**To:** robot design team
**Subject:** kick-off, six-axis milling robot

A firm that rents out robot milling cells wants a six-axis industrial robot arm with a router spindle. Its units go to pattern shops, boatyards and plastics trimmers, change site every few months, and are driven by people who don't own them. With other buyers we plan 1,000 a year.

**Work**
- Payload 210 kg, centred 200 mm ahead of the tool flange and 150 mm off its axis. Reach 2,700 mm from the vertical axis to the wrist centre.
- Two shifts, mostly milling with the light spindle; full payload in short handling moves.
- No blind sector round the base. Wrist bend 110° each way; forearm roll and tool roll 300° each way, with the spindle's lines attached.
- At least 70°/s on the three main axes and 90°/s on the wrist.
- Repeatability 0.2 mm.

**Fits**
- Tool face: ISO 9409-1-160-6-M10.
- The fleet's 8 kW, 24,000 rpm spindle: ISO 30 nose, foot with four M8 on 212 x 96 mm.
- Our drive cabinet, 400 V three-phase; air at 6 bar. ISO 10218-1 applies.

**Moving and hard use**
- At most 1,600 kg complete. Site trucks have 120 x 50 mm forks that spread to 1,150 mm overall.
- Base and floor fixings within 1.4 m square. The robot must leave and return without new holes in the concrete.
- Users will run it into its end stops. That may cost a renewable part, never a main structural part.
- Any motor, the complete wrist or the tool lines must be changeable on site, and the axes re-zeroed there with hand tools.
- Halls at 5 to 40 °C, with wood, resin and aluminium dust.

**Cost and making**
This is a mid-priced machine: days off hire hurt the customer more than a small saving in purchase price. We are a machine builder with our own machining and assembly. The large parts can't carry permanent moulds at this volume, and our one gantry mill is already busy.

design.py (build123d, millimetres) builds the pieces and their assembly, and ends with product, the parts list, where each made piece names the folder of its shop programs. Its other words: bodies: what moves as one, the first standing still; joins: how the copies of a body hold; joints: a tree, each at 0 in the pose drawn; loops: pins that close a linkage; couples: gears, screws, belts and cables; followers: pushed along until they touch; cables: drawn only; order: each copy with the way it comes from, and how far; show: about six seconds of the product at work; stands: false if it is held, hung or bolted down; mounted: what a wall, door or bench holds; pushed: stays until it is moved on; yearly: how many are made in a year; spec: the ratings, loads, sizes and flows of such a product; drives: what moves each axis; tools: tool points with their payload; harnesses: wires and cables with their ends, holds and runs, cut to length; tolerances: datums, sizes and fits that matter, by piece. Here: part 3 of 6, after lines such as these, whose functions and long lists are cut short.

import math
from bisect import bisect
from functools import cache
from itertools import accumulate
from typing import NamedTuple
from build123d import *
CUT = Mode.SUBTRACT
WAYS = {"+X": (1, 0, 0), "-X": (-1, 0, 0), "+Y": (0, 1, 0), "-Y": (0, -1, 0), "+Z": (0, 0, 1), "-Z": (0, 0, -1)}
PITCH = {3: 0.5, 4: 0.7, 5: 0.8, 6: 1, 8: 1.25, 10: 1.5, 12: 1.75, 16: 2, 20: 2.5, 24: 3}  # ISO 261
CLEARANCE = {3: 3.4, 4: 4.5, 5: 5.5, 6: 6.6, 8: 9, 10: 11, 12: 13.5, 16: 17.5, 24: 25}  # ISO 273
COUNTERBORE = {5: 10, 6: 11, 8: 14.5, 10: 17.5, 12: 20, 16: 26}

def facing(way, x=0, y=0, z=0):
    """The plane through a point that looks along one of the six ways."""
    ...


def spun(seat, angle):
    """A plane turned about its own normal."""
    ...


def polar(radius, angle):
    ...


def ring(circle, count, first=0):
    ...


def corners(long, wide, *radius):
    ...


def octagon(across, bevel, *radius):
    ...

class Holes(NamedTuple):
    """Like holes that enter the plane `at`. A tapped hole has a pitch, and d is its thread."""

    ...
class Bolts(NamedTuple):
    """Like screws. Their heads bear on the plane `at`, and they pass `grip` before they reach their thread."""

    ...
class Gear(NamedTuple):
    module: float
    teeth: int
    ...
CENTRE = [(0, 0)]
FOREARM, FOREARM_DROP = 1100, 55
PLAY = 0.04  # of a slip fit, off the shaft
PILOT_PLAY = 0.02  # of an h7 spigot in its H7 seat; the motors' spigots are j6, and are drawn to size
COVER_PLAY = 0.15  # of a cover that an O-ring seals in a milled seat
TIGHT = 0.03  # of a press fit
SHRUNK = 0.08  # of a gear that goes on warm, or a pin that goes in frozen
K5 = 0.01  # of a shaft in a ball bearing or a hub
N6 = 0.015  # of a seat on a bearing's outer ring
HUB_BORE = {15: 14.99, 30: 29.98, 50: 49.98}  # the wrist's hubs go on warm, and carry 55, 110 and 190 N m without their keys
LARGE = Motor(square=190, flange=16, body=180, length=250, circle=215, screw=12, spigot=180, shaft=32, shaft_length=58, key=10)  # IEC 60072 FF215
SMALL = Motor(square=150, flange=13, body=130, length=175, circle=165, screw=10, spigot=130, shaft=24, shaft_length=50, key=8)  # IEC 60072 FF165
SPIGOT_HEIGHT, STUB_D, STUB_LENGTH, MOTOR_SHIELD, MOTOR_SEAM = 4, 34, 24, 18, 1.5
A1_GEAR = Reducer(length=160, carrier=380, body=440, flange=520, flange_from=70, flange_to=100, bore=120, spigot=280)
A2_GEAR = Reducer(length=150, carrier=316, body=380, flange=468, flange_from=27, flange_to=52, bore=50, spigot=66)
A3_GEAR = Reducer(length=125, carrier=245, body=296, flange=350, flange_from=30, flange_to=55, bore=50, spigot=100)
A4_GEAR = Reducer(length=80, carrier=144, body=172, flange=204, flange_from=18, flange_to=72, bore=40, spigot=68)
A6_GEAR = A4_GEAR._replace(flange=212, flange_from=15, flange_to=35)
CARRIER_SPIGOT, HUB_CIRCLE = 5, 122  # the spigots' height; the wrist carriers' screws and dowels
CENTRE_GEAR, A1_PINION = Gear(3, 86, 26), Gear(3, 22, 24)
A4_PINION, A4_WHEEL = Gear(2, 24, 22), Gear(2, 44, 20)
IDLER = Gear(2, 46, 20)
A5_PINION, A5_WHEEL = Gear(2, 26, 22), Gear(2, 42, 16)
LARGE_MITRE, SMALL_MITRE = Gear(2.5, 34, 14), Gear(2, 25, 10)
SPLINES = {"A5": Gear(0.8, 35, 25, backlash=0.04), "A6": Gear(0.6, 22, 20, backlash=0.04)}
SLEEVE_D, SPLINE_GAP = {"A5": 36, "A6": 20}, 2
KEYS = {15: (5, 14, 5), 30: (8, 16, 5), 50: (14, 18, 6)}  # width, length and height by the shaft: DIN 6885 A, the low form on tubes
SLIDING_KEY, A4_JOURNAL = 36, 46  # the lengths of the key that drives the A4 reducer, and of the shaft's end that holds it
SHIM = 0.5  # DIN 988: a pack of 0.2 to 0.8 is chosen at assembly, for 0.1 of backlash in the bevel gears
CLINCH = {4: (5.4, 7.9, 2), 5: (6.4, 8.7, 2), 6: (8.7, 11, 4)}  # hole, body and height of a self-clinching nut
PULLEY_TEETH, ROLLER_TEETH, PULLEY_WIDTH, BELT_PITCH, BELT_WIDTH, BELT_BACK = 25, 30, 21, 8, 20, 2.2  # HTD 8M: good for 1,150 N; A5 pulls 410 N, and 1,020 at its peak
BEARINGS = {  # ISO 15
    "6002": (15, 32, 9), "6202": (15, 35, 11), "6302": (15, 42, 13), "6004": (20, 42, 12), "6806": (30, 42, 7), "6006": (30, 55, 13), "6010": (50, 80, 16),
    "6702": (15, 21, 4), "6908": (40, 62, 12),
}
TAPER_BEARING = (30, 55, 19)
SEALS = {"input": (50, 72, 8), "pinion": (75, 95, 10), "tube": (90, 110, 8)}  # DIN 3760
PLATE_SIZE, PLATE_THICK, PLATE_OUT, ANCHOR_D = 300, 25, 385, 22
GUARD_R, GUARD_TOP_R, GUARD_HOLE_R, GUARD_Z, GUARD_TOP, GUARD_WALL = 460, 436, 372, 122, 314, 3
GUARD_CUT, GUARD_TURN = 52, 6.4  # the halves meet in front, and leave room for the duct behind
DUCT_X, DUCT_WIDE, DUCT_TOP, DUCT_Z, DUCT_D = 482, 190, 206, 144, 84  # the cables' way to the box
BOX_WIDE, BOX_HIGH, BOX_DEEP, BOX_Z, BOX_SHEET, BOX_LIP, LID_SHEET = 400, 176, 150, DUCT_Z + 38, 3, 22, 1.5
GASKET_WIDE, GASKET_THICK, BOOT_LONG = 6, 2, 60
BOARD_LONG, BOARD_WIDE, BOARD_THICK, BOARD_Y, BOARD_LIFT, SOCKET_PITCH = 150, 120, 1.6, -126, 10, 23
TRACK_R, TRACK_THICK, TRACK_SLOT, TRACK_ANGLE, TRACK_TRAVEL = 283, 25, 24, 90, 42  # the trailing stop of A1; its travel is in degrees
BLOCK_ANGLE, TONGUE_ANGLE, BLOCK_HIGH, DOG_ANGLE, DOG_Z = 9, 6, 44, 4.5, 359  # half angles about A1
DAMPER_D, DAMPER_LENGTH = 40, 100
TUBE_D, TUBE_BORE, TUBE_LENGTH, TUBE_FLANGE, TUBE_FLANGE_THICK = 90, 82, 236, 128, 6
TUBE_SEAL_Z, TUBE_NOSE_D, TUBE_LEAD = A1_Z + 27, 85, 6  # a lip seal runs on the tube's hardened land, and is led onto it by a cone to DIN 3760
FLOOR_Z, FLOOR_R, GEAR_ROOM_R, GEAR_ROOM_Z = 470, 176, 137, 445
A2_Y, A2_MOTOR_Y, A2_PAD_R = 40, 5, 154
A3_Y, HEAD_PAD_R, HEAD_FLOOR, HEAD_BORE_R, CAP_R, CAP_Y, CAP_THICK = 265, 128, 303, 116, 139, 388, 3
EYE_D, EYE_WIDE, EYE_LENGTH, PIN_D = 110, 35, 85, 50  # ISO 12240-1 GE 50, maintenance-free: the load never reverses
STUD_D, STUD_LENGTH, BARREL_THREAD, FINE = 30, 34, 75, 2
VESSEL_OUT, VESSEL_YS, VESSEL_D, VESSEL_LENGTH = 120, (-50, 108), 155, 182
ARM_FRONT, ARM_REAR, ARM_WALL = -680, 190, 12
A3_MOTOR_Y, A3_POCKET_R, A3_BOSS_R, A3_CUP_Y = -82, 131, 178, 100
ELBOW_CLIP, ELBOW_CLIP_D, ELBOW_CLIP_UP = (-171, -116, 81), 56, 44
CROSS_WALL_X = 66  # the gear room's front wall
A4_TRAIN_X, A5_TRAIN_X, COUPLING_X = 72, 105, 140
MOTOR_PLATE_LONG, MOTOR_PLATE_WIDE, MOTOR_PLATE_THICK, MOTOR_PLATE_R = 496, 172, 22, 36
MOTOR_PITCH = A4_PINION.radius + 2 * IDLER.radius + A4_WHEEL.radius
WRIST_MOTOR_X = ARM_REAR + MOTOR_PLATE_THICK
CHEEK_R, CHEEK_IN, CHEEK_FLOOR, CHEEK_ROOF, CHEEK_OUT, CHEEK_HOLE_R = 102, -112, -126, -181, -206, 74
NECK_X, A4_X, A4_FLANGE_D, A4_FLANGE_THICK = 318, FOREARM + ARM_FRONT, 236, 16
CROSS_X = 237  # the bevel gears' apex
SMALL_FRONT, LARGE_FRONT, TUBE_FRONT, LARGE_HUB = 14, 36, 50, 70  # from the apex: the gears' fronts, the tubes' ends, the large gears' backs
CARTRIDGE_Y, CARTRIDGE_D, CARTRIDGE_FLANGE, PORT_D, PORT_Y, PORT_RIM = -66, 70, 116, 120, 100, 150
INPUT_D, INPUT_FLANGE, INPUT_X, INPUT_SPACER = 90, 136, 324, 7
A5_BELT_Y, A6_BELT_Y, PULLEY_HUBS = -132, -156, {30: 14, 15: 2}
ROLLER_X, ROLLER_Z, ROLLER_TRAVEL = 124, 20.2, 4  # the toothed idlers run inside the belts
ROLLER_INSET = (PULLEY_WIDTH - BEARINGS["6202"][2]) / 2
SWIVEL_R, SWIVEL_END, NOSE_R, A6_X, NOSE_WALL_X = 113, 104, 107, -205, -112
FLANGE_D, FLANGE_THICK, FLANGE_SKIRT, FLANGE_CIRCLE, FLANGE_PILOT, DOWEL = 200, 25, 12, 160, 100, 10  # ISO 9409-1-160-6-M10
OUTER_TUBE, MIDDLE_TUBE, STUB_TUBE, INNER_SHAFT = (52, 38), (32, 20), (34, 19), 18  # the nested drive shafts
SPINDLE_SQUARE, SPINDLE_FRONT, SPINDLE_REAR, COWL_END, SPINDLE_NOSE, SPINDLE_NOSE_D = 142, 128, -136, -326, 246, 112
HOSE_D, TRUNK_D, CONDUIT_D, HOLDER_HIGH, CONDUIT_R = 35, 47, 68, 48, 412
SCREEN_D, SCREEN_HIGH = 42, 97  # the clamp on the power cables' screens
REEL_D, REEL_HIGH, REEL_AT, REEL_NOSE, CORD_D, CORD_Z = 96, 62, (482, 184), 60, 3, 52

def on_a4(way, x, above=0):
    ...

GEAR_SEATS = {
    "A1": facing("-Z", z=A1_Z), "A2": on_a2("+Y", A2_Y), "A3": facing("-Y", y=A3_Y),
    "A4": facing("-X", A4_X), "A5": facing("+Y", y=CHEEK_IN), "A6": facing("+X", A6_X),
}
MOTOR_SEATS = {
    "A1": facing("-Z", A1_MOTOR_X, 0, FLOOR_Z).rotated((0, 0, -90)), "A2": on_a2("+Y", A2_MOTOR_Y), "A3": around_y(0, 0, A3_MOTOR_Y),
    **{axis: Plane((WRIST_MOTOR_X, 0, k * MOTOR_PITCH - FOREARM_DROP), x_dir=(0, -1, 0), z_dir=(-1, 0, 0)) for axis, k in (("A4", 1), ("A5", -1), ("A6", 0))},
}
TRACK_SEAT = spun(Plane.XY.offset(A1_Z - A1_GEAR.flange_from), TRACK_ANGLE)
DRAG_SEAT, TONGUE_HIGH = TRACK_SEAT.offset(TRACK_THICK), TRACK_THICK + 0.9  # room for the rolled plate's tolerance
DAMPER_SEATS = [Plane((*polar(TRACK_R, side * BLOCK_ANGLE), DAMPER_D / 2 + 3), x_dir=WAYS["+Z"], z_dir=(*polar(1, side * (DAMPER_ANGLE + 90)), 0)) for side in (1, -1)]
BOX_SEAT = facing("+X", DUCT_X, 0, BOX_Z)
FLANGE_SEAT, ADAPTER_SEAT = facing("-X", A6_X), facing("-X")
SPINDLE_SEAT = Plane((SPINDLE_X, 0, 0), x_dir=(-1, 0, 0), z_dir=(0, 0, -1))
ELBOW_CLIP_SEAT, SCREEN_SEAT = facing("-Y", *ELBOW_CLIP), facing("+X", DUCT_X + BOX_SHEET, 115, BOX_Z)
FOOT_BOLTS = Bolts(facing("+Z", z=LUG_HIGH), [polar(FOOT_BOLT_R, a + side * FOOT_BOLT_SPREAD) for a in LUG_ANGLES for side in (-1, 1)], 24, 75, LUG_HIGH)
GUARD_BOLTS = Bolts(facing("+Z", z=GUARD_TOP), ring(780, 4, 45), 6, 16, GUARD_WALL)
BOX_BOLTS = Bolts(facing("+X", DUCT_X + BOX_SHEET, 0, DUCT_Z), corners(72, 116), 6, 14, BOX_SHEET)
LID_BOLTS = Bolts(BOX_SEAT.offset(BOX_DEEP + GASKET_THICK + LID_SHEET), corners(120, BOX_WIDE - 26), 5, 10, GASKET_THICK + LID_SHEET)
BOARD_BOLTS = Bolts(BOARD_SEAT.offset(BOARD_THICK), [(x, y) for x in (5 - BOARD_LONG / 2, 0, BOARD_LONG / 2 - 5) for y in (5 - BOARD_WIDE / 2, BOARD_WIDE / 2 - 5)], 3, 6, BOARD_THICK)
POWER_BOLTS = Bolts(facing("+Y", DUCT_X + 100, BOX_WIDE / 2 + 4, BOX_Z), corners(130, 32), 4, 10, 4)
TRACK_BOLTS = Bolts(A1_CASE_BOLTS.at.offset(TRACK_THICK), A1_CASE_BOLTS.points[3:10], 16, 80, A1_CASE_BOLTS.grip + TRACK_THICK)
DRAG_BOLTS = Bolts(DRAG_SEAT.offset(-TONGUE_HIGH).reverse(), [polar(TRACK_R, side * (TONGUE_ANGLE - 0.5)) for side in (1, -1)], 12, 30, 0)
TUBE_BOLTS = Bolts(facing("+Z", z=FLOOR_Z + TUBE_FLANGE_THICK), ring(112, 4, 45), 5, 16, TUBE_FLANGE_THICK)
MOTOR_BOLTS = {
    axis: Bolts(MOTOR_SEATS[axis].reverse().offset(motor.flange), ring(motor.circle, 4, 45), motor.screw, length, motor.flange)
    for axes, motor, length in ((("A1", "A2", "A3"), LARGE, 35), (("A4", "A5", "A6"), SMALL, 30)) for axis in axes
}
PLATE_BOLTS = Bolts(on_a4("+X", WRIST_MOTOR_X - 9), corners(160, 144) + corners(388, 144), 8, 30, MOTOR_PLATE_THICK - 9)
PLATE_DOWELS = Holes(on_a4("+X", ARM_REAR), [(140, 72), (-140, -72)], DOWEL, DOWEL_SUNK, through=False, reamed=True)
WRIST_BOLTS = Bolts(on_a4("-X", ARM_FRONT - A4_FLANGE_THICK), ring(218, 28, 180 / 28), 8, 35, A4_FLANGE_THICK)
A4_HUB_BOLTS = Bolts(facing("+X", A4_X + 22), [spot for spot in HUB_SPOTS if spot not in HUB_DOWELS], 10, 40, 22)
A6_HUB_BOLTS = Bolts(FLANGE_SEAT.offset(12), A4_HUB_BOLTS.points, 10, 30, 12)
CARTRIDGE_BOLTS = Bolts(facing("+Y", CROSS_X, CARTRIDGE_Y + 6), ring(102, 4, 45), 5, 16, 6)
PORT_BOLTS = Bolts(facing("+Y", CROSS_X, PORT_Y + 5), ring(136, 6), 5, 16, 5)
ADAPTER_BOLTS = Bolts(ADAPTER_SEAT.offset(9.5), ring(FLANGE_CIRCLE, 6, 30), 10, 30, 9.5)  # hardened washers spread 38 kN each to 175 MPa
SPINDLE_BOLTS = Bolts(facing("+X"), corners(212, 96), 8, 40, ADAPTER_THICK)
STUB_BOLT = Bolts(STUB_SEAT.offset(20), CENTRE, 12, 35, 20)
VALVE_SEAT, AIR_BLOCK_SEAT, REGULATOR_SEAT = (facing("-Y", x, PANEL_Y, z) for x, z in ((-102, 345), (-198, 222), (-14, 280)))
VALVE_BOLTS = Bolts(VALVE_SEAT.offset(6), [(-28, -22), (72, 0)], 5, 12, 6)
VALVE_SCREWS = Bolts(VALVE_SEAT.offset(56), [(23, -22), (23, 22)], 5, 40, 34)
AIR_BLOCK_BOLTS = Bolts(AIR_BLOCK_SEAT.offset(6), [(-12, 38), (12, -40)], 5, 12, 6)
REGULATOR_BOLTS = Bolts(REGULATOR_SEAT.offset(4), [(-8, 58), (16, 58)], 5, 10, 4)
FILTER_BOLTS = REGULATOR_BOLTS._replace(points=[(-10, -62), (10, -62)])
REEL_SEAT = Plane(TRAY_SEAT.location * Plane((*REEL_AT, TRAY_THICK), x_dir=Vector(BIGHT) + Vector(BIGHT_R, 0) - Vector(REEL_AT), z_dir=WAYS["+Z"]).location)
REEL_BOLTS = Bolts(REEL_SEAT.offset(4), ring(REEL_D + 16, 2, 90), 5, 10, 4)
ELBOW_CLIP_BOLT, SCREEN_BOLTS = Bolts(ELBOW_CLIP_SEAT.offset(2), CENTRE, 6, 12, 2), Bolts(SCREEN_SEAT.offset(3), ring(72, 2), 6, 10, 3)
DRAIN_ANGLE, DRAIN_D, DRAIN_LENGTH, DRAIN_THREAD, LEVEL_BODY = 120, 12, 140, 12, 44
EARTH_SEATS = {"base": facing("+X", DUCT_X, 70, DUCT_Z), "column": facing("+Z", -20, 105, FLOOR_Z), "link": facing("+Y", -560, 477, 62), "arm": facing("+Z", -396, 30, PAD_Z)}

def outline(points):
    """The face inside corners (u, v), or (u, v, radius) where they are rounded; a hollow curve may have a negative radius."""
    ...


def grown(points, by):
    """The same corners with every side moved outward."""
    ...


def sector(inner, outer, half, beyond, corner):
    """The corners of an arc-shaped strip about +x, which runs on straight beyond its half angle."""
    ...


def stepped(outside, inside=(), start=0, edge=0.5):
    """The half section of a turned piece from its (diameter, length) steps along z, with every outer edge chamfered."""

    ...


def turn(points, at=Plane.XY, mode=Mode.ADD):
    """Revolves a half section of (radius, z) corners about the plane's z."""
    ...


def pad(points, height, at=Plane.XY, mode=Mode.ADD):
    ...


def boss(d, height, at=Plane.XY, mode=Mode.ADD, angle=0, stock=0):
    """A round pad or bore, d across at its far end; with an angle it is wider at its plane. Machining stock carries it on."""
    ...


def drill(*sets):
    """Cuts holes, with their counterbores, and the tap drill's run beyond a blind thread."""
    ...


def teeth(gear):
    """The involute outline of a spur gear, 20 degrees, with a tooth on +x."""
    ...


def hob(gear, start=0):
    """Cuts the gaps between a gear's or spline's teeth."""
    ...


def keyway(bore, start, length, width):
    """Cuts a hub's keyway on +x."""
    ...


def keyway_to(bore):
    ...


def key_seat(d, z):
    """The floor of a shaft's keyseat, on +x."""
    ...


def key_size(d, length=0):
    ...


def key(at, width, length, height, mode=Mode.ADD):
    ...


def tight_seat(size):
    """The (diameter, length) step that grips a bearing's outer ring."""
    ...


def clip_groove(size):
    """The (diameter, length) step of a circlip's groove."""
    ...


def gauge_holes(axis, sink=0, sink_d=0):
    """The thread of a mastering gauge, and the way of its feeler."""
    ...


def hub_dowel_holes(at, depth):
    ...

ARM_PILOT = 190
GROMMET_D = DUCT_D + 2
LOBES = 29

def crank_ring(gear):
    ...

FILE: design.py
@cache
def make_cycloid_disc(gear):
    wave = [polar(gear.carrier * (0.456 + 0.009 * (1, 0, -1, 0)[k % 4]), 90 * k / LOBES) for k in range(1, 4 * LOBES + 2)]
    with BuildPart() as disc:
        with BuildSketch():
            with BuildLine():
                for k in range(0, 4 * LOBES, 2):
                    ThreePointArc(*wave[k : k + 3])
            make_face()
            Circle(gear.bore / 2 + 2, mode=CUT)
            with Locations(*crank_ring(gear)):
                Circle(0.07 * gear.carrier, mode=CUT)
            with Locations(*((-x, -y) for x, y in crank_ring(gear))):
                Circle(0.095 * gear.carrier, mode=CUT)
        extrude(amount=0.135 * gear.length)
    return disc.part


@cache
def make_crank(gear):
    planet = 0.41 * gear.carrier - gear.bore / 2 - 1
    shares = [(0.08 * gear.carrier, 0.21), (0.14 * gear.carrier, 0.28), (0.08 * gear.carrier, 0.17), (planet, 0.08)]
    with BuildPart() as crank:
        turn(stepped([(d, share * gear.length) for d, share in shares], start=0.2 * gear.length))
    return crank.part


NOSE_BEARING_Y = A5_BELT_Y - PULLEY_WIDTH - 1 + BEARINGS["6302"][2]
TUBE_END_Y = NOSE_BEARING_Y + 4  # the A5 tubes end short of the bearings in their pulleys
PULLEY_SEAT = A5_BELT_Y + PULLEY_HUBS[30] - TUBE_END_Y


@cache
def make_reducer_input(axis):
    """The input gear of a reducer, in the reducer's coordinates; its teeth are left off."""
    bore, length = A4_GEAR.bore - PLAY, A4_GEAR.length
    with BuildPart() as part:
        if axis == "A1":
            turn(stepped([(A1_GEAR.bore, 27), (A1_GEAR.bore + 10, 7.8), (A1_GEAR.bore - PLAY, 159.2)], [(SEALS["tube"][1], 8), (TUBE_D + 6, 186)], -35))
            key(facing("+X", A1_GEAR.bore / 2 - 3, 0, -21), width=LARGE.key - PLAY, length=24, height=6)
        elif axis in ("A2", "A3"):
            gear, seat = (A2_GEAR, GEAR_SEATS["A2"]) if axis == "A2" else (A3_GEAR, GEAR_SEATS["A3"])
            motor = Plane(seat.location.inverse() * MOTOR_SEATS[axis].location)
            reach = A2_Y + gear.length - 2 - A2_MOTOR_Y if axis == "A2" else A3_Y - 20 - A3_MOTOR_Y
            turn(stepped([(gear.bore - PLAY, reach - 5)], start=5), motor)
            boss(LARGE.shaft, LARGE.shaft_length, motor, CUT)
            pad(corners(2 * keyway_to(LARGE.shaft), LARGE.key), LARGE.shaft_length, motor, CUT)
        elif axis == "A4":
            cup = [(50, A4_JOURNAL - 1.5), (BEARINGS["6806"][1] - N6, 7.5)]  # takes the keyed end of the A4 shaft, and the A5 stub's rear bearing
            mouth = -A4_JOURNAL - 26
            turn(stepped([(62, -mouth - 8), (bore + 6, 2.9), (bore, CARRIER_SPIGOT + length + 0.2), (bore + 6, 2.9)], [*cup, (STUB_TUBE[0] + 1.5, length + 23)], mouth))
            keyway(50, mouth, cup[0][1], KEYS[50][0] + PLAY)
        elif axis == "A5":
            start, long, (seat_d, seat_depth) = TUBE_END_Y - CHEEK_IN, -LARGE_FRONT - TUBE_END_Y, tight_seat("6202")
            turn(stepped([(30 + K5, PULLEY_SEAT), (bore, long - PULLEY_SEAT)], [(20, long - seat_depth - 1), (28, 1), (seat_d, seat_depth)], start, edge=0.3))
            key(key_seat(30, start + PULLEY_SEAT / 2), *KEYS[30])
        else:
            wall, hub = NOSE_WALL_X - A6_X, LARGE_FRONT - SMALL_FRONT
            turn(stepped([(bore, length - 7.9), (bore + 6, wall - length - 10.1), (25, 10), (20 - PLAY, -NOSE_WALL_X - LARGE_FRONT), (15 + K5, hub)], start=8))
            key(key_seat(15, -A6_X - SMALL_FRONT - hub / 2), *KEYS[15])
    return part.part


PULLEY_TIP, ROLLER_TIP = (count * BELT_PITCH / (2 * math.pi) - 0.69 for count in (PULLEY_TEETH, ROLLER_TEETH))  # radii, HTD profile
COUPLING_D, COUPLING_LENGTH, COUPLING_HUB, COUPLING_JAW = 55, 66, 20, 15


@cache
def make_mitre_gear(gear, bore, front, hub, back):
    """A straight mitre gear with its apex at the origin, from z = front to the end of its hub. The large one's nose holds the small one's bearing."""
    module, slant = gear.module, math.sqrt(0.5)
    toe, rim = 1 - gear.width * slant / gear.radius, []
    flank = [(-1.25, 1.05), (0, 0.74), (1, 0.3)]  # height and half thickness, in modules
    for k in range(gear.teeth):
        for side, steps in ((-1, flank), (1, flank[::-1])):
            for height, half in steps:
                r, z = gear.radius + height * module * slant, gear.radius - height * module * slant
                rim.append(polar(r / z, 360 * (k + 0.25) / gear.teeth + side * math.degrees(half * module / r)))
    tip, root = gear.radius + module * slant * 0.98, gear.radius - 2 * module * slant
    crown, heel = 2 * gear.radius - tip, 2 * gear.radius - root
    with BuildPart() as part:
        loft([Pos(0, 0, z) * outline([(u * z, v * z) for u, v in rim]) for z in (crown * toe - 1, back + 1)], ruled=True)
        turn([(HUB_BORE[bore] / 2, front), (min(root * toe - 1, front - 1.5), front), (root * toe, heel * toe), (tip * toe, crown * toe), (tip, crown), (root, heel), (hub / 2, heel + 2),
              (hub / 2, back - 1), (bore / 2 + 3.5, back - 1), (bore / 2 + 3.5, back), (HUB_BORE[bore] / 2, back)], mode=Mode.INTERSECT)
        keyway(bore, 0, back, KEYS[bore][0])
        if gear is LARGE_MITRE:
            boss(*tight_seat("6302"), Plane.XY.offset(front), CUT)
    return part.part


def toothed(tip, count, flanged):
    """The rim of an 8M pulley; the belt lies from z = 0."""
    grooves = [Pos(*spot) * Face(Wire.make_circle(2.6)) for spot in ring(2 * tip - 1.8, count, 90)]
    extrude(Face(Wire.make_circle(tip)) - grooves, PULLEY_WIDTH, dir=WAYS["+Z"])
    for z in (-1, PULLEY_WIDTH):
        boss(2 * tip + (4 if flanged else -8), 1, Plane.XY.offset(z))


@cache
def make_pulley(bore, flanged):
    """The front pulleys have no flanges, so that a slack belt slips on. The nose of an A5 pulley holds the A6 shaft's bearing."""
    seat_d, seat_depth = tight_seat("6302")
    with BuildPart() as pulley:
        toothed(PULLEY_TIP, PULLEY_TEETH, flanged)
        boss(bore + 7, -PULLEY_HUBS[bore])
        if bore == 30:
            boss(46, 1 - PULLEY_HUBS[bore])
            boss(seat_d, -seat_depth, Plane.XY.offset(PULLEY_WIDTH + 1), CUT)
        boss(HUB_BORE[bore], 60, Plane.XY.offset(-30), CUT)
        keyway(bore, -30, 60, KEYS[bore][0])
        if bore == 15:
            drill(Holes(Plane.XY.offset(PULLEY_WIDTH + 1), ring(36, 2, 90), 5, 12))  # M6, for a puller
    return pulley.part


@cache
def make_idler_pulley():
    seat_d, seat_depth = tight_seat("6202")
    with BuildPart() as pulley:
        toothed(ROLLER_TIP, ROLLER_TEETH, False)
        turn(stepped([(seat_d - 4, ROLLER_INSET + 1), (seat_d, seat_depth + ROLLER_INSET + 1)], start=-1, edge=0.0), mode=CUT)
    return pulley.part


@cache
def make_belt():
    """A belt round its two pulleys and, on +y, its idler; its teeth are left off."""
    wheels = [(Vector(0, 0), PULLEY_TIP, 180), (Vector(CROSS_X, 0), PULLEY_TIP, 0), (Vector(ROLLER_X, ROLLER_Z), ROLLER_TIP, 90)]
    normals = [(b - a).normalized().rotate(Axis.Z, -math.degrees(math.acos((r - s) / (b - a).length))) for (a, r, _), (b, s, _) in zip(wheels, wheels[1:] + wheels[:1])]
    with BuildPart() as belt:
        with BuildSketch(Plane.XY.offset((PULLEY_WIDTH - BELT_WIDTH) / 2)):
            for back, mode in ((BELT_BACK, Mode.ADD), (PLAY / 2, CUT)):
                wraps = [[centre + out * (r + back) for out in (normals[k - 1], Vector(polar(1, angle)), normals[k])] for k, (centre, r, angle) in enumerate(wheels)]
                with BuildLine():
                    for wrap, following in zip(wraps, wraps[1:] + wraps[:1]):
                        ThreePointArc(*wrap)
                        Line(wrap[-1], following[0])
                make_face(mode=mode)
        extrude(amount=BELT_WIDTH)
    return belt.part


# ================================================================ Other bought units
SHANK_SLIT, SHANK_EAR = 2, 12
SHANK_BOLT = Bolts(facing("+Y", 25, SHANK_EAR + SHANK_SLIT / 2, EYE_LENGTH - 12), CENTRE, 8, 30, SHANK_EAR + SHANK_SLIT)


@cache
def make_rod_end():  # ISO 6982 style, M30 x 2; the eye's axis is y, and a screw draws the slit shank tight on its stud
    with BuildPart() as end:
        turn(stepped([(EYE_D, EYE_WIDE - 6)], start=3 - EYE_WIDE / 2, edge=3), facing("+Y"))
        boss(PIN_D + 10, EYE_WIDE, facing("+Y", y=-EYE_WIDE / 2))
        turn([(0, 40), (14, 40), (24, 60), (24, EYE_LENGTH), (0, EYE_LENGTH)])
        pad(corners(22, 22, 5), -2 * SHANK_EAR - SHANK_SLIT - 4, SHANK_BOLT.at)
        pad(corners(40, SHANK_SLIT), -28, facing("+Z", 20, 0, EYE_LENGTH), CUT)
        drill(Holes(facing("+Y", y=EYE_WIDE / 2), CENTRE, PIN_D, EYE_WIDE), Holes(Plane.XY.offset(EYE_LENGTH), CENTRE, STUD_D, STUD_LENGTH + 6))
        drill(SHANK_BOLT.clear(10), SHANK_BOLT.tapped(through=SHANK_EAR + 4))
    return end.part


@cache
def make_accumulator():
    with BuildPart() as vessel:
        turn([(0, -14), (9, -14), (9, 0), (18, 0), (18, 20), (VESSEL_D / 2, 22, 56), (VESSEL_D / 2, VESSEL_LENGTH - 14, 60), (14, VESSEL_LENGTH - 12), (14, VESSEL_LENGTH), (0, VESSEL_LENGTH)])
        pad(ring(46, 6), 14)
        drill(Holes(facing("-Z", z=-14), CENTRE, 10, 40))
    return vessel.part


@cache
def make_pressure_gauge():
    with BuildPart() as gauge:
        turn(stepped([(12, 12), (20, 14), (50, 24)], start=-12, edge=1))
    return gauge.part


@cache
def make_level_gauge():
    """A tee with a sight tube on +x, in a guard that has a window on each side."""
    upright = facing("+X", z=LEVEL_BODY / 2)
    with BuildPart() as gauge:
        pad(ring(22, 6, 30), LEVEL_BODY)
        turn(stepped([(14, 46), (16, 6)]), upright)
        for side in (1, -1):
            pad(corners(30, 4), 14, facing("+Z", 26, 7.5 * side, LEVEL_BODY / 2 - 7), CUT)
        boss(DRAIN_D, LEVEL_BODY, mode=CUT)
        turn(stepped([(7, 46), (1.5, 6)], edge=0.0), upright, CUT)
    return gauge.part


@cache
def make_conduit_holder(d=CONDUIT_D, high=HOLDER_HIGH):
    """A hinged holder for a conduit or bundle, which runs along x."""
    with BuildPart() as holder:
        turn(stepped([(2 * high - 14, 26)], start=-13, edge=1.5), facing("+X", z=high))
        pad(corners(24, 36, 4), 22)
        boss(d, 30, facing("+X", -15, 0, high), CUT)
        drill(Holes(Plane.XY.offset(100), CENTRE, CLEARANCE[8], 100, sink=95, sink_d=COUNTERBORE[8]))
    return holder.part


@cache
def make_elbow_clip():  # DIN 3016; the conduit runs along y
    loop = facing("+Y", ELBOW_CLIP_UP, -6, ELBOW_CLIP_D / 2 + 1.5)
    with BuildPart() as clip:
        pad([(-7, -6, 5), (ELBOW_CLIP_UP, -6), (ELBOW_CLIP_UP, 6), (-7, 6, 5)], ELBOW_CLIP_BOLT.grip)
        boss(ELBOW_CLIP_D + 2, 12, loop)
        boss(ELBOW_CLIP_D, 12, loop, CUT)
        drill(ELBOW_CLIP_BOLT.clear().seen_from(ELBOW_CLIP_SEAT))
    return clip.part


@cache
def make_screen_clamp():
    """A metal band on a foot; the cables run along y."""
    band = facing("+Y", y=-12, z=SCREEN_HIGH)
    with BuildPart() as clamp:
        pad(corners(88, 24, 4), SCREEN_BOLTS.grip)
        for side in (1, -1):
            pad(corners(2, 22), SCREEN_HIGH, facing("+Z", side * 18))
        boss(SCREEN_D + 6, 24, band)
        boss(SCREEN_D, 24, band, CUT)
        drill(SCREEN_BOLTS.clear().seen_from(SCREEN_SEAT))
    return clamp.part


@cache
def make_anchor():
    """The rod is drawn as far as the floor, with its washer and nut."""
    with BuildPart() as anchor:
        turn(stepped([(16, PLATE_THICK), (30, 3), (16, 17)], start=-PLATE_THICK))
        pad(ring(24 / math.cos(math.pi / 6), 6), 13, Plane.XY.offset(3))
    return anchor.part


@cache
def make_power_socket():  # size 24 B bulkhead housing
    with BuildPart() as socket:
        pad(corners(140, 43, 4), 4)
        pad(corners(118, 43, 5), 29)
        pad(corners(104, 34, 2), -14)
        pad(corners(108, 35, 3), 14, Plane.XY.offset(15), CUT)
        drill(Holes(Plane.XY.offset(4), POWER_BOLTS.points, CLEARANCE[4], 4))
    return socket.part


@cache
def make_round_socket(thread):
    """A panel socket or bulkhead coupling that screws into the wall."""
    with BuildPart() as socket:
        turn(stepped([(thread, 12), (thread + 3, 24)], start=-12))
        pad(ring(thread + 12, 6), 5)
        boss(thread - 4, 12, Plane.XY.offset(12), CUT)
    return socket.part


# The air units on the panel: x is up, y toward the wrist. Their ports take push-in fittings for 8 mm hose
FITTING = [(10, 2), (14, 8), (10, 2), (14, 2)]
FITTING_LONG = sum(length for _, length in FITTING)
VALVE_YS, VALVE_BASE, VALVE_HIGH, VALVE_LONG = (-16, 16), 22, 34, 62
AIR_BLOCK, AIR_OUTLETS = (48, 100, 32), (28, 4, -24)
PILOT_Y = VALVE_SEAT.origin.X - AIR_BLOCK_SEAT.origin.X + AIR_OUTLETS[2]
VALVE_PORTS = {
    "seal feed": facing("+X", VALVE_LONG, VALVE_YS[0], 31), "release feed": facing("+X", VALVE_LONG, VALVE_YS[1], 31), "pilot feed": facing("-X", -12, PILOT_Y, 16),
    "seal valve": facing("+X", VALVE_LONG, VALVE_YS[0], 47), "release valve": facing("+Y", 28, VALVE_YS[1] + 15, 44),
}
VALVE_SOCKET, VALVE_THREADS = facing("+Z", -24, 20, VALVE_BASE), VALVE_SCREWS.tapped().seen_from(VALVE_SEAT)
AIR_BLOCK_PORTS = {
    "air in": facing("+Y", 6, AIR_BLOCK[1] / 2, 16),
    **{f"{name} supply": facing("+X", AIR_BLOCK[0] / 2, y, 16) for name, y in zip(("seal", "release", "pilot"), AIR_OUTLETS)},
}
REGULATOR_Y, FILTER_Y, AIR_AXIS = 24, -21, 27
REGULATOR_PORTS = {"filter": facing("-Y", -6, 2 * FILTER_Y, AIR_AXIS), "air seal valve": facing("+Y", -28, REGULATOR_Y - 2, AIR_AXIS)}


def fittings(*ports):
    for port in ports:
        turn(stepped(FITTING), port)


@cache
def make_valve_base():
    with BuildPart() as base:
        pad(corners(120, 66, 4), VALVE_BASE, facing("+Z", 21))
        turn(stepped([(17, 3), (12, 7)]), VALVE_SOCKET)  # IEC 61076-2-101, M12
        drill(VALVE_BOLTS.clear(VALVE_BASE - VALVE_BOLTS.grip).seen_from(VALVE_SEAT), VALVE_THREADS)
    return base.part


@cache
def make_valve_unit():
    """Two valves with their coils and override buttons, and the pilot air's end block."""
    with BuildPart() as unit:
        pad(corners(VALVE_LONG, 66), 2, facing("+Z", VALVE_LONG / 2, 0, VALVE_BASE))
        for y in VALVE_YS:
            pad(corners(VALVE_LONG, 30, 3), VALVE_HIGH, facing("+Z", VALVE_LONG / 2, y, VALVE_BASE))
            pad(corners(30, 24, 3), 8, facing("+Z", VALVE_LONG - 18, y, VALVE_BASE + VALVE_HIGH))
            turn(stepped([(10, 4)]), facing("+Z", 12, y, VALVE_BASE + VALVE_HIGH))
        pad([(-12, 33), (18, 33), (18, PILOT_Y + 12, 4), (-12, PILOT_Y + 12, 4)], 30)
        fittings(*VALVE_PORTS.values())
        drill(VALVE_SCREWS.clear().seen_from(VALVE_SEAT))
    return unit.part


@cache
def make_air_block():
    with BuildPart() as block:
        pad(corners(*AIR_BLOCK[:2], 3), AIR_BLOCK[2])
        chamfer(block.edges().group_by(Axis.Z)[-1], 1.5)
        drill(AIR_BLOCK_BOLTS.clear(AIR_BLOCK[2] - AIR_BLOCK_BOLTS.grip).seen_from(AIR_BLOCK_SEAT))
    return block.part


@cache
def make_air_fitting():
    with BuildPart() as fitting:
        fittings(Plane.XY)
    return fitting.part


@cache
def make_air_slide():
    """The distributor's shut-off slide, drawn open."""
    with BuildPart() as slide:
        pad(corners(20, 52, 2), 6, facing("+Z", -11, -14, AIR_BLOCK[2]))
        pad(corners(16, 8, 2), 11, facing("+Z", -11, -26, AIR_BLOCK[2]))
    return slide.part


@cache
def make_regulator():
    upright = facing("+X", 0, REGULATOR_Y, AIR_AXIS)
    with BuildPart() as unit:
        pad(corners(44, 66, 4), REGULATOR_BOLTS.grip, facing("+Z", 4, 33))
        pad(corners(32, 2 * REGULATOR_Y, 4), 2 * AIR_AXIS - 4, facing("+Z", 0, REGULATOR_Y))
        turn(stepped([(32, 5), (42, 26)], start=16, edge=2), upright)  # the knob, with its flutes
        drill(Holes(upright.offset(47), ring(44, 10, 18), 6, 20))
        turn(stepped([(14, 4), (30, 14)], [(0, 16), (26, 2)], edge=0.8), facing("+Z", 0, REGULATOR_Y, 2 * AIR_AXIS - 4))  # the gauge
        pad(corners(24, 16, 4), 16, facing("+Z", -25, REGULATOR_Y - 10, AIR_AXIS - 8))  # the outlet's elbow, with its throttle screw
        turn(stepped([(6, 8), (12, 9)]), facing("-X", -37, REGULATOR_Y - 10, AIR_AXIS))
        fittings(REGULATOR_PORTS["air seal valve"])
        drill(REGULATOR_BOLTS.clear().seen_from(REGULATOR_SEAT))
    return unit.part


@cache
def make_air_filter():
    with BuildPart() as unit:
        pad(corners(36, 70, 4), FILTER_BOLTS.grip, facing("+Z", 0, -35))
        pad(corners(32, -2 * FILTER_Y, 4), 2 * AIR_AXIS - 8, facing("+Z", 0, FILTER_Y, REGULATOR_BOLTS.grip))
        turn([(0, -52), (4, -52), (4, -44), (16, -44, 10), (16, 20), (18, 20), (18, 40, 5), (0, 40)], facing("+X", 0, FILTER_Y, AIR_AXIS))  # drain, bowl and cap
        fittings(REGULATOR_PORTS["filter"])
        drill(FILTER_BOLTS.clear().seen_from(REGULATOR_SEAT))
    return unit.part


@cache
def make_spring_reel():
    with BuildPart() as reel:
        pad(corners(30, REEL_D + 30, 8), REEL_BOLTS.grip)
        turn([(0, 0), (REEL_D / 2, 0), (REEL_D / 2, REEL_HIGH, 3), (12, REEL_HIGH), (12, REEL_HIGH + 6, 2), (0, REEL_HIGH + 6)])
        turn(stepped([(12, REEL_NOSE)], edge=1), facing("+X", z=CORD_Z))
        drill(REEL_BOLTS.clear().seen_from(REEL_SEAT), Holes(facing("+X", REEL_NOSE, 0, CORD_Z), CENTRE, CORD_D + 1, 10))
    return reel.part


SPINDLE_BOX = (38, 90, -120, 58)  # the terminal box: height, width, from, to
SPINDLE_SOCKETS = [(SPINDLE_SQUARE / 2 + 24, y, d) for y, d in ((-28, 26), (1, 14), (20, 12), (37, 12))]


@cache
def make_spindle_body():
    with BuildPart() as body:
        pad(octagon(SPINDLE_SQUARE, 14), SPINDLE_FRONT - SPINDLE_REAR - 14, Plane.XY.offset(SPINDLE_REAR))
        turn(stepped([(SPINDLE_SQUARE - 4, 16)], start=SPINDLE_FRONT - 16, edge=2))
        boss(62, SPINDLE_FRONT - SPINDLE_REAR - 20, Plane.XY.offset(SPINDLE_REAR + 20), CUT)
        drill(SPINDLE_BOLTS.tapped().seen_from(SPINDLE_SEAT), STUB_BOLT.tapped().seen_from(SPINDLE_SEAT))
    return body.part


@cache
def make_spindle_cowl():
    with BuildPart() as cowl:
        pad(octagon(SPINDLE_SQUARE + 14, 34, 4), SPINDLE_REAR - COWL_END, Plane.XY.offset(COWL_END))
        pad(octagon(SPINDLE_SQUARE + 8, 32, 4), SPINDLE_REAR - COWL_END - 40, Plane.XY.offset(COWL_END + 6), CUT)
        for x, y in corners(SPINDLE_SQUARE + 14, SPINDLE_SQUARE - 62):  # the seams of its two shells
            pad(corners(6, 10, 2), SPINDLE_REAR - COWL_END, facing("+Z", x, y, COWL_END))
        boss(110, 6, Plane.XY.offset(COWL_END), CUT)
    return cowl.part


@cache
def make_spindle_fan():
    with BuildPart() as fan:
        turn([(0, COWL_END - 16), (58, COWL_END - 16, 6), (68, COWL_END), (55, COWL_END), (55, COWL_END + 38), (0, COWL_END + 38)])
        drill(*(Holes(facing("-Z", z=COWL_END - 16), ring(circle, count), 14, 54) for circle, count in ((44, 6), (84, 12))))
    return fan.part


@cache
def make_spindle_nose():
    with BuildPart() as nose:
        turn([(25, SPINDLE_FRONT), (SPINDLE_NOSE_D / 2, SPINDLE_FRONT), (SPINDLE_NOSE_D / 2 - 2, SPINDLE_NOSE - 16), (42, SPINDLE_NOSE - 12), (40, SPINDLE_NOSE), (25, SPINDLE_NOSE)])
    return nose.part


@cache
def make_spindle_box():
    high, wide, start, end = SPINDLE_BOX
    with BuildPart() as box:
        pad(corners(high, wide, 3), end - start - 10, facing("+Z", (SPINDLE_SQUARE + high) / 2, 0, start + 10))
        for x, y, d in SPINDLE_SOCKETS:
            boss(d, 10, facing("+Z", x, y, start))
    return box.part


@cache
def make_spindle_shaft():
    with BuildPart() as shaft:
        turn(stepped([(60, SPINDLE_FRONT - SPINDLE_REAR - 20.2), (50 - PLAY, SPINDLE_NOSE - SPINDLE_FRONT + 4.1)], start=SPINDLE_REAR + 20.1))
        turn([(0, -48), (8.9, -48), (15.9, 0), (0, 0)], Plane.XY.offset(SPINDLE_NOSE + 4), CUT)  # ISO 30 taper
    return shaft.part


@cache
def make_tool_holder():  # ISO 30 with an ER32 collet and nut
    with BuildPart() as holder:
        turn([(0, -47), (9.05, -47), (15.9, 0), (15.9, 2), (24, 2), (24, 14), (19, 16), (19, 26), (25, 28), (25, 46), (20, 52), (8, 52), (8, 12), (0, 12)])
    return holder.part


CUTTER_LENGTH = 100


@cache
def make_cutter():
    with BuildPart() as cutter:
        boss(16, CUTTER_LENGTH)
        for side in (1, -1):
            pad([(2 * side, 0), (9 * side, 0), (9 * side, 9 * side), (-2 * side, 9 * side)], 50, Plane.XY.offset(CUTTER_LENGTH - 50), CUT)
    return cutter.part


# ================================================================ Base pieces
FLOOR_PLATE = corners(PLATE_SIZE, PLATE_SIZE, 6)
FLOOR_SEAT = facing("+Z", PLATE_OUT, PLATE_OUT, -PLATE_THICK)
ANCHOR_HOLES = Holes(Plane.XY.offset(PLATE_THICK), [(115, 115), (-115, 115), (115, -115)], ANCHOR_D, PLATE_THICK)
FLOOR_THREADS = FOOT_BOLTS._replace(points=FOOT_BOLTS.points[:2]).tapped(through=PLATE_THICK).seen_from(FLOOR_SEAT)


@cache
def make_floor_plate():
    with BuildPart() as plate:
        pad(FLOOR_PLATE, PLATE_THICK)
        drill(ANCHOR_HOLES, FLOOR_THREADS)
    return plate.part


GUARD_SEATS = [spun(Plane.XY, angle) for angle in (GUARD_TURN, 180 - GUARD_TURN)]
GUARD_HOLES = GUARD_BOLTS._replace(points=[(spot.X, spot.Y) for seat in GUARD_SEATS for x, y in GUARD_BOLTS.points if (spot := seat.to_local_coords(Vector(x, y))).Y > 0]).clear()


def guard_cone(wall=0, below=0):
    slope = (GUARD_R - GUARD_TOP_R) / (GUARD_TOP - GUARD_Z)
    return [(0, GUARD_Z - below), (GUARD_R - wall + below * slope, GUARD_Z - below), (GUARD_TOP_R - wall + wall * slope, GUARD_TOP - wall, 10 - wall), (0, GUARD_TOP - wall)]


@cache
def make_base_guard():
    """One half of the guard, drilled for either side; it comes off sideways."""
    with BuildPart() as guard:
        turn(guard_cone())
        turn(guard_cone(GUARD_WALL, 5), mode=CUT)
        boss(2 * GUARD_HOLE_R, GUARD_TOP, mode=CUT)
        drill(GUARD_HOLES)
        split(bisect_by=facing("+Y", y=GUARD_CUT))
    return guard.part


# The trailing stop: the column's dog pushes the block to the end of its slot, which it reaches at 188 degrees either way. An overrun then crushes
# one damper, which is renewed: 65 kN over 72 mm take 4.7 kJ, and the stretched robot with 210 kg brings 3.8 kJ at top speed, its motor 0.5 kJ more.
TRACK = sector(A1_GEAR.body / 2 + 2, TRACK_R + 35, TONGUE_ANGLE + TRACK_TRAVEL + 3, 22, 8)
TRACK_WAY = sector(TRACK_R - TRACK_SLOT / 2, TRACK_R + TRACK_SLOT / 2, TONGUE_ANGLE + TRACK_TRAVEL, 10, 6)
DRAG_TONGUE = sector(TRACK_R - TRACK_SLOT / 2 + 0.3, TRACK_R + TRACK_SLOT / 2 - 0.3, TONGUE_ANGLE, 10, 6)
DRAG_HEAD = [(*tuple(seat.from_local_coords((0, v)))[:2], 2) for seat in DAMPER_SEATS for v in (DAMPER_D / 2 + 2, -DAMPER_D / 2 - 2)]
DRAG_THREADS = [DRAG_BOLTS.tapped().seen_from(DRAG_SEAT), *(Holes(seat, CENTRE, 10, 16, PITCH[10], False) for seat in DAMPER_SEATS)]


@cache
def make_stop_track():
    with BuildPart() as track:
        pad(TRACK, TRACK_THICK)
        pad(TRACK_WAY, TRACK_THICK, mode=CUT)
        drill(TRACK_BOLTS.clear().seen_from(TRACK_SEAT))
    return track.part


@cache
def make_drag_block():
    with BuildPart() as block:
        pad(DRAG_HEAD, BLOCK_HIGH)
        pad(DRAG_TONGUE, -TONGUE_HIGH)
        drill(*DRAG_THREADS)
    return block.part

def folded(path, thick, radius):
    """The section of a strip that is folded to the left along a path of outside corners."""
    inner = grown(path, -thick)
    for k, j in ((0, 1), (-1, -2)):
        way = (Vector(path[j]) - Vector(path[k])).normalized() * (thick if k == 0 else -thick)
        inner[k] = (path[k][0] - way.Y, path[k][1] + way.X)
    return [path[0], *((*p, radius + thick) for p in path[1:-1]), path[-1], inner[-1], *((*p, radius) for p in inner[-2:0:-1]), inner[0]]


BOX_SOCKETS = {"Data socket": (facing("-Y", DUCT_X + 100, -BOX_WIDE / 2, BOX_Z - 54), 20), "Air coupling": (facing("+Y", DUCT_X + 50, BOX_WIDE / 2, BOX_Z - 60), 16)}  # seat, thread
BOX_HOLES = [
    BOX_BOLTS.clear().seen_from(BOX_SEAT), Holes(facing("+Z", DUCT_Z - BOX_Z, 0, BOX_SHEET), CENTRE, GROMMET_D, BOX_SHEET),
    Holes(facing("+Z", 0, -BOARD_Y, BOX_SHEET), BOARD_BOLTS.points, 4.2, BOX_SHEET), Holes(EARTH_SEATS["base"].offset(BOX_SHEET), CENTRE, 18, BOX_SHEET).seen_from(BOX_SEAT),
]
EARTH_BOLT = Bolts(BOX_SEAT.offset(BOX_SHEET), [(-20, -140)], 6, 8, 0)
LID_STUD = facing("-X", LID_BOLTS.at.origin.X, 60, BOX_Z + 55)
CLINCHED = (LID_BOLTS, POWER_BOLTS, EARTH_BOLT, SCREEN_BOLTS)
BOX_THREADS = [
    *(Holes(bolts.at.offset(-bolts.grip), bolts.points, CLINCH[bolts.d][0], BOX_SHEET).seen_from(BOX_SEAT) for bolts in CLINCHED),
    *(Holes(seat, CENTRE, thread, BOX_SHEET, 1).seen_from(BOX_SEAT) for seat, thread in BOX_SOCKETS.values()),
]
POWER_SEAT, POWER_CUTOUT = POWER_BOLTS.at.offset(-4), corners(108, 36, 3)


@cache
def make_connector_box():
    half = BOX_WIDE / 2
    path = [(BOX_LIP - half, BOX_DEEP), (-half, BOX_DEEP), (-half, 0), (half, 0), (half, BOX_DEEP), (half - BOX_LIP, BOX_DEEP)]
    with BuildPart() as box:
        pad(folded(path, BOX_SHEET, BOX_SHEET), BOX_HIGH, Plane.YZ.offset(-BOX_HIGH / 2))
        pad(POWER_CUTOUT, -BOX_SHEET, Plane(BOX_SEAT.location.inverse() * POWER_SEAT.location), CUT)
        drill(*BOX_HOLES, *BOX_THREADS)
    return box.part


BOX_END = [
    (side * (BOX_WIDE / 2 - y), z, *r) for side in (1, -1)
    for y, z, *r in [(BOX_SHEET, BOX_SHEET, BOX_SHEET), (BOX_SHEET, BOX_DEEP - BOX_SHEET, BOX_SHEET), (BOX_LIP, BOX_DEEP - BOX_SHEET), (BOX_LIP, BOX_DEEP)][::side]
]


@cache
def make_box_end():  # seam-welded into the box above and below
    with BuildPart() as plate:
        pad(BOX_END, BOX_SHEET)
    return plate.part


@cache
def make_lid_gasket():  # drawn squeezed
    rim = corners(BOX_HIGH, BOX_WIDE - 2 * (BOX_LIP - GASKET_WIDE), 3)
    with BuildPart() as gasket:
        pad(rim, GASKET_THICK)
        pad(grown(rim, -GASKET_WIDE), GASKET_THICK, mode=CUT)
    return gasket.part


LID_HALF, LID_TOP = BOX_HIGH / 2 + 2 * LID_SHEET, BOX_DEEP + GASKET_THICK + LID_SHEET
LID_HOLES = [holes.seen_from(BOX_SEAT) for holes in (LID_BOLTS.clear(), Holes(LID_STUD.reverse(), CENTRE, 6, LID_SHEET))]


@cache
def make_box_lid():
    with BuildPart() as lid:
        pad(folded([(LID_HALF, 0), (LID_HALF, LID_TOP), (-LID_HALF, LID_TOP), (-LID_HALF, 0)], LID_SHEET, LID_SHEET), BOX_WIDE, Plane.XZ.offset(-BOX_WIDE / 2))
        drill(*LID_HOLES)
    return lid.part


@cache
def make_resolver_board():
    with BuildPart() as board:
        pad(corners(BOARD_LONG, BOARD_WIDE), BOARD_THICK)
        drill(Holes(Plane.XY.offset(BOARD_THICK), BOARD_BOLTS.points, 3.2, BOARD_THICK))
    return board.part


TUBE_STEPS = [(TUBE_D - PLAY, TUBE_LENGTH), (TUBE_FLANGE, TUBE_FLANGE_THICK)]
TUBE_NOSE = [(TUBE_NOSE_D / 2, -TUBE_LENGTH), ((TUBE_D - PLAY) / 2, TUBE_LEAD - TUBE_LENGTH)]
CABLE_TUBE = TUBE_NOSE + stepped(TUBE_STEPS, [(TUBE_BORE, TUBE_LENGTH + TUBE_FLANGE_THICK)], -TUBE_LENGTH, edge=1)[2:]
TUBE_SEAT = Plane.XY.offset(FLOOR_Z)


@cache
def make_cable_tube():
    with BuildPart() as tube:
        turn(CABLE_TUBE)
        drill(TUBE_BOLTS.clear().seen_from(TUBE_SEAT))
    return tube.part


# ================================================================ Spur gears
class Wheel(NamedTuple):
    """A gear blank of (diameter, length) steps, whose teeth begin at z = 0."""

    gear: Gear
    outside: list
    inside: list
    key: int = 0
    nose: float = 0  # how far the blank runs on before the teeth
    journal: int | None = None  # the outside step that is ground
    edge: float = 0.5
    run_out: float = 0  # how far the hob cuts on through a shoulder that stands above the teeth's roots

    @property
    def profile(self):
        return stepped(self.outside, self.inside, -self.nose, self.edge)

    @property
    def hobbing(self):
        return self.gear._replace(width=self.gear.width + self.run_out), -self.run_out

    @property
    def length(self):
        return sum(length for _, length in self.outside)


NOSE_SHOULDER, NOSE_FLOAT = 45, 0.5  # the shoulder bears on the inner ring alone, and stands this far behind it


def wrist_pinion(gear, x):
    """Its nose slides into a bearing in the cross wall, which takes three quarters or more of the 870 N on the teeth; its shoulder keeps that bearing in its seat."""
    (bore, _, width), length = BEARINGS["6908"], WRIST_MOTOR_X - SPIGOT_HEIGHT - 1 - x
    nose = x - 1 - CROSS_WALL_X + width
    shoulder, root = nose - width - NOSE_FLOAT, gear.tip - 4.5 * gear.module
    outside = [(bore - K5, width + NOSE_FLOAT), (NOSE_SHOULDER, shoulder), (gear.tip, gear.width), (40, length - gear.width)]
    return Wheel(gear, outside, [(SMALL.shaft - TIGHT, nose + length)], SMALL.key, nose, journal=0, run_out=shoulder if root < NOSE_SHOULDER else 0)


WHEELS = {
    "A1 centre gear": Wheel(CENTRE_GEAR, [(CENTRE_GEAR.tip, CENTRE_GEAR.width)], [(A1_GEAR.bore - SHRUNK, CENTRE_GEAR.width)], LARGE.key),
    "A1 pinion": Wheel(A1_PINION, [(A1_PINION.tip, A1_PINION.width), (56, 22), (SEALS["pinion"][0], 12)], [(LARGE.shaft - TIGHT, 58)], LARGE.key, journal=2, edge=1),
    "A4 pinion": wrist_pinion(A4_PINION, A4_TRAIN_X),
    "A5 pinion": wrist_pinion(A5_PINION, A5_TRAIN_X),
    "A4 wheel": Wheel(A4_WHEEL, [(A4_WHEEL.tip, A4_WHEEL.width)], [(HUB_BORE[50], A4_WHEEL.width)], KEYS[50][0]),
    "A5 wheel": Wheel(A5_WHEEL, [(A5_WHEEL.tip, A5_WHEEL.width), (54, 18)], [(HUB_BORE[30], 21), tight_seat("6302")], KEYS[30][0]),
    "Idler gear": Wheel(IDLER, [(IDLER.tip, IDLER.width)], [tight_seat("6002"), (28, 2), tight_seat("6002")]),
}


@cache
def make_wheel(name):
    wheel = WHEELS[name]
    with BuildPart() as part:
        turn(wheel.profile)
        hob(*wheel.hobbing)
        if wheel.key:
            keyway(wheel.inside[0][0], -wheel.nose, wheel.length, wheel.key)
    return part.part


IDLER_PIN = stepped([(16 + TIGHT, 19), (20, 4), (15, 20.2)], start=-19, edge=0.4)
IDLER_THREAD = Holes(Plane.XY.offset(24.2), CENTRE, 8, 17, PITCH[8], False)


@cache
def make_idler_pin():
    with BuildPart() as pin:
        turn(IDLER_PIN)
        drill(IDLER_THREAD)
    return pin.part


MOTOR_PLATE_SEAT, MOTOR_PLATE = on_a4("+X", ARM_REAR), corners(MOTOR_PLATE_LONG, MOTOR_PLATE_WIDE, MOTOR_PLATE_R)
MOTOR_PILOTS = Holes(Plane.XY.offset(MOTOR_PLATE_THICK), [(k * MOTOR_PITCH, 0) for k in (-1, 0, 1)], SMALL.spigot, MOTOR_PLATE_THICK)
MOTOR_PLATE_HOLES = [
    *(holes.seen_from(MOTOR_PLATE_SEAT) for holes in (PLATE_BOLTS.clear(9), *(MOTOR_BOLTS[axis].tapped(through=MOTOR_PLATE_THICK) for axis in ("A4", "A5", "A6")))),
]
MOTOR_PLATE_PINS = PLATE_DOWELS._replace(at=Plane.XY.reverse(), points=[(x, -y) for x, y in PLATE_DOWELS.points])  # blind, so that the pins are captive


@cache
def make_motor_plate():
    with BuildPart() as plate:
        pad(MOTOR_PLATE, MOTOR_PLATE_THICK)
        drill(MOTOR_PILOTS, MOTOR_PLATE_PINS, *MOTOR_PLATE_HOLES)
    return plate.part


# ================================================================ Shafts
class Shaft(NamedTuple):
    outside: list
    inside: list
    keys: list  # (diameter, z), and the length if it is not the usual one
    spline: tuple = ()  # (gear, z)

    @property
    def profile(self):
        return stepped(self.outside, self.inside, edge=0.3)


# The wrist comes off as a unit: its A5 and A6 stubs run in two bearings each, and slide out of splined sleeves on the arm's long shafts.
# That leaves the A6 shaft 718 mm between bearings: it would whirl at 4,250 rpm, and runs at 3,070 at most.
APEX_X = CROSS_X - FOREARM  # in the arm's frame
OUTER_X, PARTING_X, A6_TAIL = ARM_FRONT + 28, ARM_FRONT + 97, 31  # the A4 shaft's front end; the A5 stub's rear end, and how far the A6 stub runs on
MIDDLE_X, INNER_X = PARTING_X + SPLINE_GAP, PARTING_X + A6_TAIL + SPLINE_GAP
OUTER_LENGTH, MIDDLE_LENGTH, INNER_LENGTH = A5_TRAIN_X - 2 - OUTER_X, A5_TRAIN_X + 20 - MIDDLE_X, COUPLING_X + COUPLING_HUB - INNER_X
A5_STUB_LENGTH, A6_STUB_LENGTH = PARTING_X - APEX_X - TUBE_FRONT, PARTING_X + A6_TAIL - APEX_X - SMALL_FRONT
CROSS_TUBE_LENGTH, CROSS_SHAFT_LENGTH = -TUBE_FRONT - TUBE_END_Y, PULLEY_WIDTH + 1 - SMALL_FRONT - A6_BELT_Y
A5_SPLINE, A6_SPLINE = ((spline.tip, spline.width) for spline in SPLINES.values())
A5_NECK, A6_NECK = 25.8, 11.6  # the hob runs out over them
SHAFTS = {
    "A4 shaft": Shaft(
        [(50 - PLAY, A4_JOURNAL), (OUTER_TUBE[0], OUTER_LENGTH - A4_JOURNAL - 53), (50 + K5, 53)], [(OUTER_TUBE[1], OUTER_LENGTH - 11), tight_seat("6806"), clip_groove(42), (42 - N6, 2.4)],
        [(50, 4 + SLIDING_KEY / 2, SLIDING_KEY), (50, OUTER_LENGTH - 21.5)],
    ),
    "A5 shaft": Shaft(
        [A5_SPLINE, (A5_NECK, 10), (MIDDLE_TUBE[0], MIDDLE_LENGTH - 68), (30 + K5, 33)], [(SLEEVE_D["A6"] + 2, 58), (MIDDLE_TUBE[1], MIDDLE_LENGTH - 58)],
        [(30, MIDDLE_LENGTH - 10)], (SPLINES["A5"], 0),
    ),
    "A6 shaft": Shaft([A6_SPLINE, (A6_NECK, 10), (INNER_SHAFT, INNER_LENGTH - 64), (15 + K5, 34)], [], [(15, INNER_LENGTH - 10)], (SPLINES["A6"], 0)),
    "A5 stub": Shaft(
        [(30 + K5, 40), (STUB_TUBE[0], A5_STUB_LENGTH - 117), (30 + K5, 8), (A5_SPLINE[0], 34), (A5_NECK, 10), A5_SPLINE], [(STUB_TUBE[1], A5_STUB_LENGTH - 4), tight_seat("6702")],
        [(30, 10)], (SPLINES["A5"], A5_STUB_LENGTH - A5_SPLINE[1]),
    ),
    "A6 stub": Shaft(
        [(15 + K5, 35), (INNER_SHAFT, A6_STUB_LENGTH - 73), (15 + K5, 7), clip_groove(15), (15 + K5, 1.9), (A6_NECK, 8), A6_SPLINE], [],
        [(15, 11)], (SPLINES["A6"], A6_STUB_LENGTH - A6_SPLINE[1]),
    ),
    "Cross tube": Shaft([(30 + K5, CROSS_TUBE_LENGTH)], [(20, CROSS_TUBE_LENGTH)], [(30, 10), (30, CROSS_TUBE_LENGTH - 10)]),
    "Cross shaft": Shaft([(15 + K5, 35), (INNER_SHAFT, CROSS_SHAFT_LENGTH - 72), (15 + K5, 37)], [], [(15, 11), (15, CROSS_SHAFT_LENGTH - 12)]),
}


@cache
def make_shaft(name):
    shaft = SHAFTS[name]
    with BuildPart() as part:
        turn(shaft.profile)
        for d, z, *length in shaft.keys:
            key(key_seat(d, z), *key_size(d, *length), CUT)
        if shaft.spline:
            hob(*shaft.spline)
    return part.part


@cache
def make_spline_sleeve(axis):
    spline = SPLINES[axis]
    with BuildPart() as sleeve:
        turn(stepped([(SLEEVE_D[axis], 2 * spline.width)], [(spline.tip - 4 * spline.module, 2 * spline.width)], edge=1))
        extrude(Face(teeth(spline._replace(backlash=0))), 2 * spline.width, dir=WAYS["+Z"], mode=CUT)
    return sleeve.part


def jaws(mode):
    for angle in range(45, 360, 90):
        pad([(18, -5), (26, -7), (26, 7), (18, 5)], COUPLING_JAW, spun(Plane.XY.offset(COUPLING_HUB), angle), mode)


@cache
def make_coupling():
    """The motor's half of the jaw coupling, drawn as one with its spider."""
    long = COUPLING_LENGTH - COUPLING_HUB - 1
    with BuildPart() as coupling:
        turn(stepped([(COUPLING_D, long)], [(32, COUPLING_JAW), (SMALL.shaft - TIGHT, long - COUPLING_JAW)], COUPLING_HUB + 1))
        keyway(SMALL.shaft, COUPLING_HUB, COUPLING_LENGTH, SMALL.key)
        jaws(CUT)
    return coupling.part


@cache
def make_coupling_hub():
    with BuildPart() as hub:
        turn(stepped([(COUPLING_D, COUPLING_HUB)], [(HUB_BORE[15], COUPLING_HUB)]))
        keyway(15, 0, COUPLING_HUB, KEYS[15][0])
        jaws(Mode.ADD)
    return hub.part


CARTRIDGE_SEAT = facing("-Y", CROSS_X, -LARGE_HUB)
CARTRIDGE_FROM, CARTRIDGE_BORES = -10, [(TAPER_BEARING[1] - N6, 29), (49, 10), (TAPER_BEARING[1] - N6, 19)]
CARTRIDGE = stepped([(CARTRIDGE_FLANGE, 6 - SHIM), (CARTRIDGE_D - PLAY, 52 + SHIM)], CARTRIDGE_BORES, CARTRIDGE_FROM)
INPUT_SEAT = facing("+X", CROSS_X + LARGE_HUB)
INPUT_HOUSING = stepped(
    [(INPUT_D - PLAY, INPUT_X + SHIM - CROSS_X - LARGE_HUB), (INPUT_FLANGE, 8 - SHIM)],
    [(55 - N6, INPUT_SPACER - clip_groove(55)[1]), clip_groove(55), tight_seat("6006"), (49, INPUT_X - CROSS_X - LARGE_HUB - INPUT_SPACER - 5)],
)
A4_FLANGE_SEAT = facing("+X", A4_X)
A4_FLANGE_STEPS = [(A4_FLANGE_D, A4_FLANGE_THICK), (ARM_PILOT - PILOT_PLAY, A4_HUB_BOLTS.grip)]
A4_FLANGE = stepped(A4_FLANGE_STEPS, [(A4_GEAR.body, A4_FLANGE_THICK), (A4_GEAR.spigot, A4_HUB_BOLTS.grip)], -A4_FLANGE_THICK, edge=1)
A4_FLANGE_HOLES = [
    A4_HUB_BOLTS.clear().seen_from(A4_FLANGE_SEAT), hub_dowel_holes(Plane.XY.offset(A4_HUB_BOLTS.grip), A4_HUB_BOLTS.grip),
    Holes(Plane.XY, WRIST_BOLTS.points, CLEARANCE[8], A4_FLANGE_THICK), *(holes.seen_from(A4_FLANGE_SEAT) for holes in gauge_holes("A4")),
]
A4_GAUGE_FLAT, A6_GAUGE_FLAT = corners(20, 36), corners(64, 36)
PORT_SEAT = facing("+Y", CROSS_X, PORT_Y)
PORT_COVER = stepped([(PORT_D - COVER_PLAY, 3), (PORT_D - 3.2, 2.8), (PORT_D - COVER_PLAY, 2.2), (PORT_RIM, 5)], start=-8, edge=0.3)
PORT_HOLES = [PORT_BOLTS.clear().seen_from(PORT_SEAT), Holes(Plane.XY.offset(5), CENTRE, 16, 13, 1.5)]
TOOL_FLANGE = stepped(
    [(FLANGE_D, FLANGE_SKIRT + FLANGE_THICK)], [(A6_GEAR.body + 4, FLANGE_SKIRT), (A6_GEAR.spigot, CARRIER_SPIGOT + 1), (16, 14 - CARRIER_SPIGOT), (FLANGE_PILOT, FLANGE_THICK - 15)], -FLANGE_SKIRT,
)
DOWEL_AT = [(FLANGE_CIRCLE / 2, 0)]
FLANGE_HOLES = [
    A6_HUB_BOLTS.clear(FLANGE_THICK - A6_HUB_BOLTS.grip).seen_from(FLANGE_SEAT), Holes(Plane.XY.offset(FLANGE_THICK), ADAPTER_BOLTS.points, 10, FLANGE_THICK, PITCH[10]),
    Holes(Plane.XY.offset(FLANGE_THICK), DOWEL_AT, DOWEL, 10, through=False, reamed=True), hub_dowel_holes(Plane.XY.offset(FLANGE_THICK), FLANGE_THICK),
    *(holes.seen_from(FLANGE_SEAT) for holes in gauge_holes("A6")),
]


@cache
def make_bevel_cartridge():
    with BuildPart() as cartridge:
        turn(CARTRIDGE)
        drill(CARTRIDGE_BOLTS.clear().seen_from(CARTRIDGE_SEAT))
    return cartridge.part
